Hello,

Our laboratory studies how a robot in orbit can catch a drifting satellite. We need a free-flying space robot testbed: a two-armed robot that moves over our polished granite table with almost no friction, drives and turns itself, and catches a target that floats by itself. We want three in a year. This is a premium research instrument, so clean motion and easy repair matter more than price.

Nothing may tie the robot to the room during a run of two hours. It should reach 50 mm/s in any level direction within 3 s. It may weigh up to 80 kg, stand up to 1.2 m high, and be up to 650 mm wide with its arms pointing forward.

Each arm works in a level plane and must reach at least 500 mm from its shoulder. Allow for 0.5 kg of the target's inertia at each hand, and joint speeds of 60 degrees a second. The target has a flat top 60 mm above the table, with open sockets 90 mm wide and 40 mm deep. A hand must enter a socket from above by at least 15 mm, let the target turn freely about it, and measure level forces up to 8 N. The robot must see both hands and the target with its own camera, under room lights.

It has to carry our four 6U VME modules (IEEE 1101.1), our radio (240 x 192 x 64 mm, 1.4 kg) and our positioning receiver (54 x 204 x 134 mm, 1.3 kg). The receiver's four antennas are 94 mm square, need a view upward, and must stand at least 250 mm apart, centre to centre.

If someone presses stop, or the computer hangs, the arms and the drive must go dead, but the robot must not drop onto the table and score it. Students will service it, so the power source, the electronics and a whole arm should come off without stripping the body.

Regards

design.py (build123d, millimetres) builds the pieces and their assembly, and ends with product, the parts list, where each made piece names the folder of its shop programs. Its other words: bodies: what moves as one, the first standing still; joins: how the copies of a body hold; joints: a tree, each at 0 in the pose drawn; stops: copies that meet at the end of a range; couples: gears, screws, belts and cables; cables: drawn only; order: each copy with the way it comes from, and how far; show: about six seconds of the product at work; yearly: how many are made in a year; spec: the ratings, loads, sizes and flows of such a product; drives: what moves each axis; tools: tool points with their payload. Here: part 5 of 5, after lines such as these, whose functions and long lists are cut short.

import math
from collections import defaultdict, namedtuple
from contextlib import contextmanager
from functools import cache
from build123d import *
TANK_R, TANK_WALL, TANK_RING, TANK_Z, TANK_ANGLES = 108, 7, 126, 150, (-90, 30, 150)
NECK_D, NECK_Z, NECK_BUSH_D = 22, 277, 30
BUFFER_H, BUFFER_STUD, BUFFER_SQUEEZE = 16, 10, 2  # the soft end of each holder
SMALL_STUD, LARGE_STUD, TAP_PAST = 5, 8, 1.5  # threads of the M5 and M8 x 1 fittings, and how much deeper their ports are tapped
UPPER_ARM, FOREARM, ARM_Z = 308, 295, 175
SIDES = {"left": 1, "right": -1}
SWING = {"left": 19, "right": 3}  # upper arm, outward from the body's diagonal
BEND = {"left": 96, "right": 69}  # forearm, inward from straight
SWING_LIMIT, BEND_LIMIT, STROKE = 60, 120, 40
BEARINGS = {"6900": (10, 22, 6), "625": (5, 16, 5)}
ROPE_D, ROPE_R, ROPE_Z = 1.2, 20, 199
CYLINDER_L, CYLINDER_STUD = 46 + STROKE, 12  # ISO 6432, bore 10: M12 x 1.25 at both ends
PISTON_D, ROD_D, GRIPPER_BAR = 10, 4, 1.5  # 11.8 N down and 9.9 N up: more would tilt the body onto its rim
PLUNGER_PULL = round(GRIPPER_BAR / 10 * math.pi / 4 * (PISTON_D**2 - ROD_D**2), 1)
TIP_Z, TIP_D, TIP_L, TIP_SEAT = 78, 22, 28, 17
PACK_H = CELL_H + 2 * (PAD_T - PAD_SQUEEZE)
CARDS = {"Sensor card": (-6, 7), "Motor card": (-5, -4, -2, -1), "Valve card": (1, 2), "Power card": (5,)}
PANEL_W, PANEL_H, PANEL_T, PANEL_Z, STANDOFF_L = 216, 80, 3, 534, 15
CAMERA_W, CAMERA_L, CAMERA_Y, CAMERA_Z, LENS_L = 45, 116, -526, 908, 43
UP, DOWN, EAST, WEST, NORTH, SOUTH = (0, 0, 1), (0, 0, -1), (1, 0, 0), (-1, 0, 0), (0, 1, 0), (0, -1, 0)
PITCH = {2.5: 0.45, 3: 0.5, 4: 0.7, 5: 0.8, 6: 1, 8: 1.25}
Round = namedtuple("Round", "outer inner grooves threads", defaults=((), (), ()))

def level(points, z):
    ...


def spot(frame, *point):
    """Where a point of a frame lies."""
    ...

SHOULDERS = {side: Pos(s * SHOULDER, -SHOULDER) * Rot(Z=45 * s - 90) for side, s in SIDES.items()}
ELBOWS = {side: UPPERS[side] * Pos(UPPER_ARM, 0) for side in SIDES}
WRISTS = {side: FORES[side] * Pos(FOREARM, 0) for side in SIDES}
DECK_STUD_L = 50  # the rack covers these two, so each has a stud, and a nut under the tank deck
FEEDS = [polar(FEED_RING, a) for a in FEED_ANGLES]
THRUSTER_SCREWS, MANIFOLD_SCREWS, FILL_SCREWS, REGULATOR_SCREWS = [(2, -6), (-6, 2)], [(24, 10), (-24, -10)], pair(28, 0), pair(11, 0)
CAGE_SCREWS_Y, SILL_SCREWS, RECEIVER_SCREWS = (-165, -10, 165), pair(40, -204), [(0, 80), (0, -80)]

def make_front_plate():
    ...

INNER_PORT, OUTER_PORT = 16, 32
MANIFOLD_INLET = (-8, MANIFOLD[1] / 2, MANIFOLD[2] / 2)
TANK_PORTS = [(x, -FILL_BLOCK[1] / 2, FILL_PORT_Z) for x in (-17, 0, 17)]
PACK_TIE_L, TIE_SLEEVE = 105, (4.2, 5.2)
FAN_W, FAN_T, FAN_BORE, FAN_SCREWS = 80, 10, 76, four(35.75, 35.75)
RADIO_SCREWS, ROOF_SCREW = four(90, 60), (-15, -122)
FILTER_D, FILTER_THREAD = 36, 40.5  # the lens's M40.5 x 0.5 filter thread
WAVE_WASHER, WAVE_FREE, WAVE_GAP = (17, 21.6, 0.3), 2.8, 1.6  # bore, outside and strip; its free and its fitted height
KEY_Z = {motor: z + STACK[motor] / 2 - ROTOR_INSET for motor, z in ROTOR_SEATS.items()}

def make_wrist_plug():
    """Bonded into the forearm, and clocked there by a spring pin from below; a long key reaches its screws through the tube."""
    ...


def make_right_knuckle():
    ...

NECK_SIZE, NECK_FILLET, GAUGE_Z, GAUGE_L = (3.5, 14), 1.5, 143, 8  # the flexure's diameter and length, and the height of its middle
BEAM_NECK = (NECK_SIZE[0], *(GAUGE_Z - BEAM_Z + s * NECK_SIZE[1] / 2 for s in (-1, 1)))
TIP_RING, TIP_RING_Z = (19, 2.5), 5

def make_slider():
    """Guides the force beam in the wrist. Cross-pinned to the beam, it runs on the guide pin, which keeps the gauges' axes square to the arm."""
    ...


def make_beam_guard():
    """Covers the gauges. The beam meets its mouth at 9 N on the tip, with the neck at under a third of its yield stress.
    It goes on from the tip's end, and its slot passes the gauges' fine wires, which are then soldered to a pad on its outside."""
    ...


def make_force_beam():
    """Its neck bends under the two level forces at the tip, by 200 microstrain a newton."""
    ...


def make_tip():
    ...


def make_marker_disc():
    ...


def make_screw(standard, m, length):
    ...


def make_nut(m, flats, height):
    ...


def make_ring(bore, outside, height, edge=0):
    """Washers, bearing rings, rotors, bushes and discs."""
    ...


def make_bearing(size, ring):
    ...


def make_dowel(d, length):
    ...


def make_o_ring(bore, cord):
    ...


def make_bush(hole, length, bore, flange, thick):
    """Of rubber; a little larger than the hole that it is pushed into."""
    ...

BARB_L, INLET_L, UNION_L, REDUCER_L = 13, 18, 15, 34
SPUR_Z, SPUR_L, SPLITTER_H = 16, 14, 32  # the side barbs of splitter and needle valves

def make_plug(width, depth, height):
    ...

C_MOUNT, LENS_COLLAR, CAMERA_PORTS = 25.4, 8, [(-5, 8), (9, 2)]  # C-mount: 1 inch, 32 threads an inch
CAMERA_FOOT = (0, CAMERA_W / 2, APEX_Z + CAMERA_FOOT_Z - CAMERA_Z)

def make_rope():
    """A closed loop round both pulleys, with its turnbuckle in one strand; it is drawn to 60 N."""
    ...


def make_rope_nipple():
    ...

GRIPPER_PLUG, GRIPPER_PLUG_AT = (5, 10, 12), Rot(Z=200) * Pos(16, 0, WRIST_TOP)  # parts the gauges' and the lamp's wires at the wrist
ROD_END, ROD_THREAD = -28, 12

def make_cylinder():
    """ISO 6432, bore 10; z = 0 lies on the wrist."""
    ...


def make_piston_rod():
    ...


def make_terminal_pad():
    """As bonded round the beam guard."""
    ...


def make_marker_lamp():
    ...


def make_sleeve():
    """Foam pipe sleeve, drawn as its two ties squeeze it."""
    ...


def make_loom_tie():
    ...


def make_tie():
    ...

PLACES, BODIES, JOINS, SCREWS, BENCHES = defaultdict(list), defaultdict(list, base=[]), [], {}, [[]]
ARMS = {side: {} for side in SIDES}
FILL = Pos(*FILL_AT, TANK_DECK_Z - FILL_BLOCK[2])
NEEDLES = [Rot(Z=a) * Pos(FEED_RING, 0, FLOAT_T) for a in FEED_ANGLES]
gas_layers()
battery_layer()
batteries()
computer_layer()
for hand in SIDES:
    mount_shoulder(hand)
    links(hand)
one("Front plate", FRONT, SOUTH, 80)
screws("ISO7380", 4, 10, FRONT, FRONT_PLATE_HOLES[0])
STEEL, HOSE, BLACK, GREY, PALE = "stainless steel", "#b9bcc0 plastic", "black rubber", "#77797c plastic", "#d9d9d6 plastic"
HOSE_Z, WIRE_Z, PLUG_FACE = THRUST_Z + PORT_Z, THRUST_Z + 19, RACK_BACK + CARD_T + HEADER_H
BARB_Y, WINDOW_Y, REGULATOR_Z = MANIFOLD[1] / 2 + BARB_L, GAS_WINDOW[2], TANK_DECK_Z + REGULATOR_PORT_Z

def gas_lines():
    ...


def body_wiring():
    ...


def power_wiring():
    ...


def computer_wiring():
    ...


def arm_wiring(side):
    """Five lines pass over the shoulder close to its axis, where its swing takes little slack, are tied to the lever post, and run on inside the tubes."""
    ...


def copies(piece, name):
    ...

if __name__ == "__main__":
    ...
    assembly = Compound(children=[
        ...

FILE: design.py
        *copies(make_terminal_pad(), "Terminal pad"),  # Terminal pad
        *copies(make_plug(*GRIPPER_PLUG), "Gripper plug"),  # Gripper plug
        *copies(make_dowel(3, 80), "Dowel 3x80"),  # Dowel 3x80
        *copies(make_cylinder(), "Cylinder"),  # Cylinder
        *copies(make_piston_rod(), "Piston rod"),  # Piston rod
        *copies(make_slider(), "Slider"),  # Slider
        *copies(make_force_beam(), "Force beam"),  # Force beam
        *copies(make_beam_guard(), "Beam guard"),  # Beam guard
        *copies(make_ring(1.8, 3, 24, 0.3), "Spring pin 3x24"),  # Spring pin 3x24
        *copies(make_ring(BEAM_NECK[0] + 0.06, BEAM_NECK[0] + 0.6, GAUGE_L), "Gauge bridge"),  # Gauge bridge
        *copies(make_tip(), "Tip"),  # Tip
        *copies(make_bearing("625", "outer"), "Bearing 625 outer"),  # Bearing 625 outer
        *copies(make_bearing("625", "inner"), "Bearing 625 inner"),  # Bearing 625 inner
        *copies(make_o_ring(*TIP_RING), "Tip ring"),  # Tip ring
        *copies(make_nut(5, 8, 4.7), "Nut M5"),  # Nut M5
        *copies(make_marker_disc(), "Marker disc"),  # Marker disc
        *copies(make_marker_lamp(), "Marker lamp"),  # Marker lamp
        *copies(make_bush(4, 4, 1.6, 6, 1), "Wire bush"),  # Wire bush
        *copies(make_sleeve(), "Sleeve"),  # Sleeve
        *copies(make_wrist_plug(), "Wrist plug"),  # Wrist plug
        *copies(make_tie(), "Cable tie"),  # Cable tie
        *copies(make_loom_tie(), "Loom tie"),  # Loom tie
        *copies(make_rope(), "Drive rope"),  # Drive rope
        *copies(make_rope_nipple(), "Rope nipple"),  # Rope nipple
        *copies(make_right_knuckle(), "Right knuckle"),  # Right knuckle
        *copies(make_front_plate(), "Front plate"),  # Front plate
        *copies(make_screw("ISO10642", 3, 12), "Countersunk screw M3x12"),  # Countersunk screw M3x12
        *copies(make_screw("ISO10642", 3, 30), "Countersunk screw M3x30"),  # Countersunk screw M3x30
        *copies(make_screw("ISO10642", 4, 10), "Countersunk screw M4x10"),  # Countersunk screw M4x10
        *copies(make_screw("ISO10642", 4, 14), "Countersunk screw M4x14"),  # Countersunk screw M4x14
        *copies(make_screw("ISO10642", 4, 16), "Countersunk screw M4x16"),  # Countersunk screw M4x16
        *copies(make_screw("ISO10642", 4, 25), "Countersunk screw M4x25"),  # Countersunk screw M4x25
        *copies(make_screw("ISO10642", 4, 30), "Countersunk screw M4x30"),  # Countersunk screw M4x30
        *copies(make_screw("ISO10642", 4, 40), "Countersunk screw M4x40"),  # Countersunk screw M4x40
        *copies(make_screw("ISO10642", 4, 50), "Countersunk screw M4x50"),  # Countersunk screw M4x50
        *copies(make_screw("ISO10642", 4, 60), "Countersunk screw M4x60"),  # Countersunk screw M4x60
        *copies(make_screw("ISO10642", 5, 14), "Countersunk screw M5x14"),  # Countersunk screw M5x14
        *copies(make_screw("ISO10642", 5, 16), "Countersunk screw M5x16"),  # Countersunk screw M5x16
        *copies(make_screw("ISO10642", 5, 20), "Countersunk screw M5x20"),  # Countersunk screw M5x20
        *copies(make_screw("ISO10642", 5, 40), "Countersunk screw M5x40"),  # Countersunk screw M5x40
        *copies(make_screw("ISO10642", 5, 50), "Countersunk screw M5x50"),  # Countersunk screw M5x50
        *copies(make_screw("ISO10642", 6, 16), "Countersunk screw M6x16"),  # Countersunk screw M6x16
        *copies(make_screw("ISO10642", 6, 20), "Countersunk screw M6x20"),  # Countersunk screw M6x20
        *copies(make_screw("ISO4026", 3, 4), "Set screw M3x4"),  # Set screw M3x4
        *copies(make_screw("ISO4026", 4, 5), "Set screw M4x5"),  # Set screw M4x5
        *copies(make_screw("ISO4026", 4, 6), "Set screw M4x6"),  # Set screw M4x6
        *copies(make_screw("ISO4026", 5, 8), "Set screw M5x8"),  # Set screw M5x8
        *copies(make_screw("ISO4762", 2.5, 8), "Cap screw M2.5x8"),  # Cap screw M2.5x8
        *copies(make_screw("ISO4762", 2.5, 20), "Cap screw M2.5x20"),  # Cap screw M2.5x20
        *copies(make_screw("ISO4762", 3, 8), "Cap screw M3x8"),  # Cap screw M3x8
        *copies(make_screw("ISO4762", 3, 10), "Cap screw M3x10"),  # Cap screw M3x10
        *copies(make_screw("ISO4762", 3, 16), "Cap screw M3x16"),  # Cap screw M3x16
        *copies(make_screw("ISO4762", 3, 20), "Cap screw M3x20"),  # Cap screw M3x20
        *copies(make_screw("ISO4762", 3, 25), "Cap screw M3x25"),  # Cap screw M3x25
        *copies(make_screw("ISO4762", 4, 8), "Cap screw M4x8"),  # Cap screw M4x8
        *copies(make_screw("ISO4762", 4, 10), "Cap screw M4x10"),  # Cap screw M4x10
        *copies(make_screw("ISO4762", 4, 12), "Cap screw M4x12"),  # Cap screw M4x12
        *copies(make_screw("ISO4762", 4, 16), "Cap screw M4x16"),  # Cap screw M4x16
        *copies(make_screw("ISO4762", 4, 25), "Cap screw M4x25"),  # Cap screw M4x25
        *copies(make_screw("ISO4762", 5, 10), "Cap screw M5x10"),  # Cap screw M5x10
        *copies(make_screw("ISO4762", 5, 14), "Cap screw M5x14"),  # Cap screw M5x14
        *copies(make_screw("ISO4762", 5, 20), "Cap screw M5x20"),  # Cap screw M5x20
        *copies(make_screw("ISO4762", 5, 25), "Cap screw M5x25"),  # Cap screw M5x25
        *copies(make_screw("ISO7380", 3, 4), "Button screw M3x4"),  # Button screw M3x4
        *copies(make_screw("ISO7380", 3, 5), "Button screw M3x5"),  # Button screw M3x5
        *copies(make_screw("ISO7380", 3, 8), "Button screw M3x8"),  # Button screw M3x8
        *copies(make_screw("ISO7380", 3, 10), "Button screw M3x10"),  # Button screw M3x10
        *copies(make_screw("ISO7380", 4, 10), "Button screw M4x10"),  # Button screw M4x10
        *copies(make_screw("ISO7380", 4, 12), "Button screw M4x12"),  # Button screw M4x12
    ])


# ================================================================ The product
AL, SHEET, POM = "aluminium 6061-T6", "aluminium 5052-H32", "acetal (POM)"
BRIGHT, SATIN, PAINT, DARK, BLACKED, WHITE = "aluminium", "#d8d9db paint", "#8f9194 paint", "#4a4b4e paint", "#1b1b1d paint", "white plastic"
MADE = {
    (AL, BRIGHT): ("Bottom deck", "Tank deck", "Battery deck", "Top deck", "Column", "Deck spacer", "Deck pillar", "Front mast", "Rear mast", "Short spacer", "Collar spacer", "Plate clamp", "Thruster block", "Manifold",
                   "Battery tray", "Rack rail", "Cage rail", "Cage post", "Stiffener", "Lintel", "Sill", "Ground plate", "Crossbar", "Brace", "Saddle", "Camera bracket", "Filter disc", "Spine", "Cleat", "Floor plate", "Collar", "Steady", "Hanger", "Shaft sleeve", "Yoke", "Left wing",
                   "Right wing", "Lever post", "Sensor lever", "Sensor bracket", "Tube plug", "Wrist plug", "Upper tube", "Forearm tube", "Fork", "Left knuckle", "Right knuckle", "Drive pulley", "Elbow pulley", "Tail plate", "Wrist", "Beam guard"),
    (AL, "#242426 anodised aluminium"): ("Flotation plate", "Bearing bell", "Open bell", "Nose bell", "Wrist cap", "Tip", "Marker disc"),
    ("aluminium 7075-T6", BRIGHT): ("Fill block", "Force beam"),
    (SHEET, PAINT): ("Front plate", "Guard"),
    (SHEET, BLACKED): ("Battery lid", "Cage wall", "Fan wall", "Cage back", "Rack side", "Switch panel"),
    (SHEET, DARK): ("Roof",),
    (SHEET, SATIN): ("Computer panel",),
    (SHEET, BRIGHT): ("Front stay", "Rear stay"),
    ("alloy steel 42CrMo4", "blackened steel"): ("Shoulder shaft",),
    ("stainless steel 303", "stainless steel"): ("Elbow shaft", "Elbow pin"),
    ("stainless steel 304", "stainless steel"): ("Conduit",),
    ("brass C360", "brass"): ("Nozzle",),
    (POM, WHITE): ("Tank seat", "Tank holder", "Card guide", "Slider"),
    (POM, "black plastic"): ("Computer guide",),
    ("rubber EPDM", BLACK): ("Pack pad",),
    ("FR4", "green"): (*CARDS, "Backplane"),
}


def thread(male, d, pitch, start, way, length):
    return {"male": male, "d": d, "pitch": pitch, "from": list(start), "to": list(Vector(start) + Vector(way) * length)}


def stud(d, pitch, length):
    return [thread(True, d, pitch, (0, 0, 0), DOWN, length)]


def taps(m, depth, places, way):
    return [thread(False, m, PITCH[m], at, way, depth) for at in places]


def made(name, material, finish):
    """A made piece, with the threads that its tables plan."""
    folder = name.lower().replace(" ", "_")
    shape, table = globals().get(folder.upper()), globals().get(f"{folder.upper()}_HOLES", [])
    threads = [thread(False, row.d, row.pitch, at, row.along, row.depth) for row in table if row.kind == "tap" for at in row.places]
    threads += [thread(True, d, pitch, (0, 0, start), UP, end - start) for d, pitch, start, end in (shape.threads if isinstance(shape, Round) else ())]
    return {"folder": folder, "material": material, "finish": finish, **({"threads": threads} if threads else {})}


def bought(what, finish, grams, material=None, threads=None, **more):
    return {"bought": what, "finish": finish, "grams": grams, **({"material": material} if material else {}), **({"threads": threads} if threads else {}), **more}


SMALL, LARGE = stud(5, 0.8, SMALL_STUD), stud(8, 1, LARGE_STUD)
NICKEL, BLACK_PLASTIC, C_PITCH = "nickel", "black plastic", 25.4 / 32
MOTORS = {"Shoulder": "frameless brushless limited-angle torque motor 102 x 35, 120 deg, 12 V 3 A, 0.6 N m rated, 1.2 N m peak", "Elbow": "frameless DC torque motor 102 x 25 with brush ring, continuous rotation, 12 V 3 A, 0.4 N m rated, 0.8 N m peak"}
RVDT, AIR_CYLINDER = "RVDT angle sensor 22 mm, +-60 deg, M10 bush, with keyed plug", "double-acting pneumatic cylinder ISO 6432, bore 10, stroke 40, 1 to 10 bar, with two hose fittings"
BOUGHT = {
    **{name: {"bought": f"{standard} M{m}x{length}", "finish": "stainless steel" if standard == "ISO7380" and m == 4 else "blackened steel"} for name, (standard, m, length) in SCREWS.items()},
    **{f"Bearing {size} {ring}": {"bought": f"BEARING {size}"} for size in BEARINGS for ring in ("inner", "outer")},
    **{name: {"bought": what} for name, what in {
        "Clinch stud": "STUD M3x8", "Nut M3": "ISO4032 M3", "Nut M4": "ISO4032 M4", "Nut M5": "ISO4032 M5", "Nut M6": "ISO4035 M6x0.75", "Nut M8": "ISO4032 M8", "Nut M10": "ISO4035 M10x0.75", "Nut M12": "ISO4035 M12x1", "Nut M16": "ISO4035 M16x1",
        "Pack tie": f"ROD M4x{PACK_TIE_L}", "Deck stud": f"ROD M5x{DECK_STUD_L}", "Dowel 4x8": "ISO2338 4x8", "Dowel 4x16": "ISO2338 4x16", "Dowel 3x80": "ISO2338 3x80", "Tip ring": "ORING 19x2.5", "Nose ring": "ORING 4.5x1", "Face ring": "ORING 9x1.5", "Bumper": "FOOT 10x3", "Panel lamp": "LED 3"}.items()},
    "Wave washer": bought(f"wave spring washer for a 22 mm bearing, 17 x 21.6 x 0.3, free height {WAVE_FREE}, 36 N/mm", STEEL, 0.3, "stainless spring steel 301", flexible=True),
    "Shaft washer": bought("washer 5.3 x 13 x 1.5", "stainless steel", 1.3, "stainless steel 304"),
    **{f"Spring pin 3x{length}": bought(f"slotted spring pin ISO 8752 3 x {length}", "blackened steel", grams, "spring steel") for length, grams in ((8, 0.3), (24, 0.8))},
    "Standoff": bought("hexagon standoff M2.5 x 15, male and female", NICKEL, 2.5, "brass", [*stud(2.5, PITCH[2.5], 8), *taps(2.5, 8, [(0, 0, STANDOFF_L)], DOWN)]),
    "Tie sleeve": bought(f"glass-epoxy insulating tube 4.2 x 5.2, cut to {PACK_H}", "#c9c49a plastic", 1.3, "FR4"),
    "Key": bought("parallel key DIN 6885 A 4 x 4 x 12", "steel", 1.4, "steel C45"),
    "Camera screw": bought("socket cap screw 1/4-20 x 1/2", "blackened steel", 6, "steel", stud(6.35, 1.27, 12.7)),
    "Tank": bought("spherical fibre-wrapped gas tank 216 mm, 4.3 l, 200 bar, charged", WHITE, 2300, threads=[thread(False, 8, 1, (0, 0, NECK_Z - TANK_Z), DOWN, 12)]),
    "Tank buffer": bought("domed silicone buffer 14 x 16, 45 Shore A, on an M5 stud", WHITE, 5, "silicone", stud(5, PITCH[5], BUFFER_STUD)),
    "Seat cushion": bought("endless rubber cord 80 x 5, 50 Shore A", BLACK, 6, "rubber EPDM"),
    "Neck bush": bought("flanged rubber bush 22 x 30", BLACK, 5, "rubber NBR"),
    "Hose bush": bought("flanged rubber grommet 9 x 12", "#c9c9c6 plastic", 0.5, "silicone"),
    "Wire bush": bought("flanged rubber grommet 1.6 x 4", BLACK, 0.1, "rubber NBR"),
    "Lead grip": bought("adhesive-lined heat-shrink strain relief sleeve 4 to 1, 12 long", BLACK_PLASTIC, 0.1),
    "Terminal pad": bought("bondable solder terminal strip for strain gauges, 6 way, on polyimide foil", "#b07030 plastic", 0.1, flexible=True),
    "Grommet": bought("rubber grommet 6 x 12", BLACK, 1, "rubber NBR"),
    "Tank elbow": bought("compression elbow M8 x 1 with seal, to 1/8 inch tube, 300 bar", STEEL, 22, "stainless steel 316", LARGE),
    "Union": bought("compression union M8 x 1 with seal, to 1/8 inch tube, 300 bar", STEEL, 10, "stainless steel 316", LARGE),
    "Barb": bought("hose barb M5 with seal, for 6 mm hose", "brass", 3, "brass", SMALL),
    "Inlet barb": bought("hose barb M8 x 1 with seal, for 8 mm hose", "brass", 7, "brass", LARGE),
    "Splitter": bought("hose splitter, one barb in and three out for 4 mm hose, on an M5 stud", "brass", 20, "brass", SMALL),
    "Needle valve": bought("banjo needle valve M5 with seal and lock nut, for 4 mm hose, 0 to 20 l/min", NICKEL, 14, "brass", SMALL),
    "Small plug": bought("blanking plug M5 with seal", "brass", 2, "brass", SMALL),
    "Large plug": bought("blanking plug M8 x 1 with seal", "brass", 6, "brass", LARGE),
    "Relief valve": bought("relief valve M8 x 1 with seal, opens at 8 bar", "brass", 22, "brass", LARGE),
    "Burst disc": bought("burst disc plug M8 x 1 with seal, 300 bar", "brass", 14, "brass", LARGE),
    "Fill valve": bought("quick-connect non-return fill valve M8 x 1 with seal, 300 bar", STEEL, 24, "stainless steel 316", LARGE),
    "Shut-off valve": bought("angle shut-off valve with 7 um filter, M8 x 1 with seal, 300 bar", STEEL, 80, "stainless steel 316", LARGE),
    "Regulator": bought("gas pressure regulator with gauge, 200 bar in, 0 to 10 bar out, 500 l/min", "brass", 560, "brass", taps(5, 12, level(REGULATOR_SCREWS, 0), DOWN)),
    "Thruster valve": bought("cartridge solenoid valve 2/2, M8 x 1, orifice 2.5, 12 V 2 W, 10 bar, with keyed plug", NICKEL, 45, threads=LARGE),
    "Gripper regulator": bought(f"preset relieving in-line pressure regulator M5 with seal, 10 bar in, {GRIPPER_BAR} bar out, for 6 mm hose", "brass", 18, "brass", SMALL),
    "Gripper valve": bought("pair of direct-acting solenoid valves 3/2, normally closed, on one base with throttles, 12 V 2 W each, 0 to 10 bar", GREY, 40),
    "Battery pack": bought("nickel-metal hydride battery pack 12 V 13 Ah, ten F cells in a sleeve, with thermistor", "#161618 plastic", 2350),
    "Toggle switch": bought("toggle switch with M6 bush, 28 V 10 A", NICKEL, 6, threads=[thread(True, 6, 0.75, (0, 0, 0), UP, 7)]),
    "Fuse holder": bought("panel fuse holder 5 x 20 with 10 A fuse", NICKEL, 10, threads=stud(12, 1, 10)),
    "Main switch": bought("two-pole toggle switch with M12 bush, 28 V 25 A", NICKEL, 30, threads=[thread(True, 12, 1, (0, 0, 0), UP, 11)]),
    "Charging socket": bought("keyed 12-way panel connector M16, 3 A a contact", NICKEL, 14, threads=stud(16, 1, 12)),
    "Pack diodes": bought("Schottky diode module SOT-227, two separate diodes on an insulated base, 45 V 60 A", BLACK_PLASTIC, 30),
    "Pack plug": bought("keyed 4-way flanged power connector with its latching plug and cord grip, 25 A", BLACK_PLASTIC, 9),
    "Lead clamp": bought("double cable clamp for an M4 screw", BLACK_PLASTIC, 1.5, "PA6"),
    "Stop button": bought("emergency stop button 16 mm, 2 NC, 24 V 3 A", "red plastic", 25, threads=stud(16, 1, 12)),
    "Reset button": bought("momentary push button 12 mm, 1 NO, 24 V 2 A", "blue plastic", 8, threads=stud(12, 1, 10)),
    "Converter": bought("isolated DC/DC converter 9-18 V to 5 V 10 A and +-12 V 2 A, 75 W, with input fuse and keyed plugs", BLACKED, 320),
    "Gyro": bought("yaw-rate gyro sensor +-12 V 0.3 W, with keyed plug", SATIN, 60),
    "Card socket": bought("card-edge connector 2 x 15, 3.96 pitch, 5 A a contact", BLACK_PLASTIC, 9),
    "Socket key": bought("polarising key for a card-edge socket, 3.96 pitch", WHITE, 0.1, "PA6"),
    "Motor plug": bought("keyed 2-way connector with its plug, 5 A", PALE, 3),
    "Gripper plug": bought("keyed 8-way miniature connector with its plug, 1 A a contact", BLACK_PLASTIC, 1),
    "Computer plug": bought("cable connector DIN 41612, 96 way, keyed", GREY, 18),
    "Panel plug": bought("keyed 20-way cable connector", GREY, 4),
    "Loom plug": bought("keyed shrouded header 2 x 10 with its plug, 3 A a contact", GREY, 4),
    "Bus terminal": bought("screw terminal block 5 way, 9.52 pitch, 30 A", GREY, 18),
    "Arm plug": bought("keyed 25-way connector with its hooded plug, 5 A a contact", WHITE, 32),
    **{f"{kind} board": bought(f"VME 6U {what} module with front panel and handles, 5 V {watts} W", "#303032 plastic", 380) for kind, what, watts in (("Processor", "processor", 15), ("Vision", "point-tracking vision", 8), ("Analogue", "analogue input and output (32 in, 8 out)", 6), ("Digital", "digital input and output", 4))},
    "Computer backplane": bought("VME backplane circuit board with connectors for 4 slots, 5 V 15 A", "#1f5c34 plastic", 330),
    "Fan": bought("fan 80 x 10, 12 V 1.5 W", BLACK_PLASTIC, 45, threads=taps(4, FAN_T, level(FAN_SCREWS, FAN_T), DOWN)),
    "Serial socket": bought("D-sub connector, 9 way", "#303032 plastic", 6),
    "Coax socket": bought("BNC bulkhead connector, 50 ohm", NICKEL, 9, threads=stud(10, 0.75, 10)),
    "Coax plug": bought("BNC plug, 50 ohm", NICKEL, 12),
    "Coax coupler": bought("BNC coupler, 50 ohm", NICKEL, 20),
    "Radio": bought("radio Ethernet transceiver 12 V 10 W", "#ececea plastic", 1400, threads=taps(4, 9, level(RADIO_SCREWS, 0), UP)),
    "Receiver": bought("six-channel GPS receiver for four antennas, 12 V 4 W", "#55565a paint", 1300, threads=taps(4, 10, level(RECEIVER_SCREWS, 0), UP)),
    "Antenna": bought("GPS patch antenna 1.575 GHz, 50 ohm", WHITE, 170),
    "Camera": bought("CCD camera, C-mount, 12 V 3 W", "#2a2a2c paint", 260, threads=[thread(False, C_MOUNT, C_PITCH, (0, 0, 0), UP, 8), thread(False, 6.35, 1.27, CAMERA_FOOT, SOUTH, 8)]),
    "Lens": bought("C-mount lens 6 mm", "#202022 paint", 90, threads=[thread(True, C_MOUNT, C_PITCH, (0, 0, 0), UP, 4), thread(False, FILTER_THREAD, 0.5, (0, 0, 1.4 - LENS_L), UP, 3.6)]),
    "Filter": bought("infrared-pass filter glass 36 x 2", "#301014 plastic", 5, "glass"),
    "Shoulder stator": bought(MOTORS["Shoulder"], "#1b1b1d paint", 1050),
    "Shoulder rotor": bought(MOTORS["Shoulder"], "steel", 420),
    "Elbow stator": bought(MOTORS["Elbow"], "stainless steel", 740),
    "Elbow rotor": bought(MOTORS["Elbow"], "steel", 280),
    "Angle sensor": bought(RVDT, STEEL, 32, threads=stud(10, 0.75, 9)),
    "Angle sensor shaft": bought(RVDT, STEEL, 5),
    "Coupling": bought("flexible clamp coupling 4 x 4", BRIGHT, 3),
    "Drive rope": bought("stainless wire rope 1.2 mm, swaged to a turnbuckle", STEEL, 6, "stainless steel 316", flexible=True),
    "Rope nipple": bought("barrel nipple 4 x 7 for 1.2 mm rope, swaged on", "brass", 0.6, "brass"),
    "Cylinder": bought(AIR_CYLINDER, STEEL, 48, threads=[*stud(12, 1.25, CYLINDER_STUD), thread(True, 12, 1.25, (0, 0, CYLINDER_L), UP, CYLINDER_STUD)]),
    "Piston rod": bought(AIR_CYLINDER, STEEL, 12, threads=[thread(True, 4, 0.7, (0, 0, ROD_END), UP, ROD_THREAD)]),
    "Gauge bridge": bought("strain gauge sensor, two full 350 ohm bridges on one foil", "#b07030 plastic", 0.1, flexible=True),
    "Marker lamp": bought("infrared LED marker 8 mm, 1.5 V 50 mA", WHITE, 0.5),
    "Sleeve": bought("foam pipe sleeve 42 x 8", "#3a3a3c foam", 9, "foam"),
    "Loom tie": bought("cable tie 2.5 mm", "#d9d9d6 plastic", 0.3, "PA6", flexible=True),
    **{name: bought("cable tie 3.6 mm", "#d9d9d6 plastic", grams, "PA6", flexible=True) for name, grams in (("Cable tie", 1), ("Mast tie", 0.5), ("Bar tie", 0.4))},
}


def arm_joints(side):
    s = SIDES[side]
    shoulder_at, elbow_at, wrist_at = (spot(frames[side], 0, 0, ARM_Z) for frames in (SHOULDERS, ELBOWS, WRISTS))
    return [
        {"name": f"{side} shoulder", "type": "hinge", "on": "base", "moves": f"{side} upper arm", "at": shoulder_at, "axis": [0, 0, s], "range": [-SWING_LIMIT - SWING[side], SWING_LIMIT - SWING[side]]},
        {"name": f"{side} elbow", "type": "hinge", "on": f"{side} upper arm", "moves": f"{side} forearm", "at": elbow_at, "axis": [0, 0, -s], "range": [-BEND[side], BEND_LIMIT - BEND[side]]},
        # The elbow motor's shaft runs in its own two bells on the base, and turns there by the bend less the swing: 240 degrees in all.
        # It shares the shoulder's axis, so its angle is counted here from the upper arm, which carries the rope.
        {"name": f"{side} elbow drive", "type": "hinge", "on": f"{side} upper arm", "moves": f"{side} elbow drive", "at": (*shoulder_at[:2], ROPE_Z), "axis": [0, 0, -s]},
        {"name": f"{side} plunger", "type": "slide", "on": f"{side} forearm", "moves": f"{side} plunger", "at": wrist_at, "axis": DOWN, "range": [0, STROKE]},
        {"name": f"{side} tip", "type": "hinge", "on": f"{side} plunger", "moves": f"{side} tip", "at": (*wrist_at[:2], TIP_Z + TIP_SEAT - 5), "axis": UP}]


def pose(left, right, plunge=0):
    """Joint values for (swing, bend) of each arm."""
    moves = {}
    for side, (swing, bend) in zip(SIDES, (left, right)):
        moves |= {f"{side} shoulder": swing - SWING[side], f"{side} elbow": bend - BEND[side], f"{side} plunger": plunge}
    return moves


product = {
    "name": "Free-flying space robot",
    "yearly": 3,
    "pieces": {**{name: made(name, *look) for look, names in MADE.items() for name in names}, **BOUGHT},
    "bodies": dict(BODIES),
    # Every screw, set screw and nut of the arms, and every dowel, deck stud and pack tie, is set with locking compound; nozzles are screwed in with thread sealant.
    "joins": JOINS,
    "joints": [joint for side in SIDES for joint in arm_joints(side)],
    "stops": [{"joint": f"{side} plunger", "at": end, "between": ARMS[side]["cylinder"][::-1]} for side in SIDES for end in (0, STROKE)],
    "couples": [{"follows": f"{side} elbow drive", "drive": f"{side} elbow", "between": [arm["drive pulley"], arm["elbow pulley"]], "belt": arm["rope"]} for side, arm in ARMS.items()],
    "drives": [drive for side, arm in ARMS.items() for drive in (
        {"joint": f"{side} shoulder", "by": arm["shoulder motor"], "rated": 0.6, "peak": 1.2, "speed": 60, "brake": False},
        {"joint": f"{side} elbow", "by": arm["elbow motor"], "rated": 0.4, "peak": 0.8, "speed": 60, "brake": False, "with": f"{side} shoulder"},
        {"joint": f"{side} plunger", "by": arm["cylinder"], "rated": round(0.8 * PLUNGER_PULL), "peak": PLUNGER_PULL, "speed": 100, "brake": False})],
    "tools": [{"on": arm["tip"], "at": spot(WRISTS[side], 0, 0, TIP_Z), "payload_kg": 0.5} for side, arm in ARMS.items()],
    # Gas: three tanks at 200 bar > fill block (fill valve, burst disc) > shut-off valve and filter > first regulator, 7 bar > manifold (relief valve, 8 bar; all beyond it bears 10)
    #   > four thruster blocks; > a preset regulator, 1.5 bar, for each gripper valve; > the second regulator, 2 bar > splitter > three needle valves > the plenums of the flotation plate.
    # +12 V and -12 V: two packs each, 26 Ah. Each pack > its 10 A fuse, switch and plug > its own diode > the two-pole main switch > bus terminals.
    #   At 114 W, +12 V gives 4.1 A (drives, valves) and -12 V 5.4 A (converter): 4.8 hours.
    # Charging: the socket has each pack's two poles, ahead of its diode, and its thermistor; a four-channel charger for nickel-metal hydride fills each by itself, at 2 A, and stops by temperature and time.
    # DRIVE, 12 V, 14 A at most: from +12 V through the power card's two relays in series and its soft start. Each coil has its own contact of the stop button and its own
    #   watchdog timer, which falls 0.1 s after the digital module's last pulse; the drive switch cuts both. Once dropped, they stay off until the reset button is pressed.
    #   DRIVE feeds the four motor cards and both valve cards; flotation needs no current, and stays on.
    # +5 V, 10 A, for the computer, and a regulated +-12 V, 2 A, for fans, radio, receiver, camera and gyro: from the isolated converter, which lies between ground and -12 V.
    # Motors, 1.5 A rated and 3 A peak each: analogue module, +-10 V > one motor card each, a current amplifier of 0.3 A a volt with a stall limit > loom > lower arm plug > motor plug.
    # Valves, 0.17 A each: one valve card for each side's four thrusters and its gripper's pair, of which only one is on at a time.
    # Angle sensors, gauges and marker lamp: one sensor card for each arm > loom > upper arm plug > through the yoke and both tubes > gripper plug.
    # Each card, and the gyro, has a lead up to a plug behind the computer. Antennas: 50 ohm coax to the receiver. Camera: two leads down the boom to the computer's panel.
    "cables": [*gas_lines(), *body_wiring(), *power_wiring(), *computer_wiring(), *[wire for side in SIDES for wire in arm_wiring(side)]],
    "order": BENCHES[0],
    "show": [
        {"move": pose((45, 45), (45, 45)), "seconds": 1.5},
        {"move": pose((-18, 62), (-18, 62)), "seconds": 1.5},
        {"move": pose((-18, 62), (-18, 62), STROKE), "seconds": 0.6},
        {"move": pose((14, 112), (14, 112), STROKE), "seconds": 1.5},
        {"move": pose((SWING["left"], BEND["left"]), (SWING["right"], BEND["right"])), "seconds": 1.2}],
    "spec": {
        "grams": 70000, "volts": 24, "watts": 114, "run_hours": 2,
        "flows": [
            {"of": "air", "bar": 200, "in": spot(FILL * Pos(*TANK_PORTS[0]), 0, 2 - UNION_L, 0), "out": spot(FILL * Pos(*TANK_PORTS[2]), 0, 2 - UNION_L, 0), "bore": 2},
            {"of": "air", "bar": 7, "in": (MANIFOLD_INLET[0], BARB_Y, HOSE_Z), "out": (INNER_PORT, 1 - BARB_Y, HOSE_Z), "bore": 2.3},
            {"of": "air", "bar": 2, "in": spot(NEEDLES[0], 1 - SPUR_L, 0, SPUR_Z), "out": (*FEEDS[0], 2), "bore": 1.5}]},
}
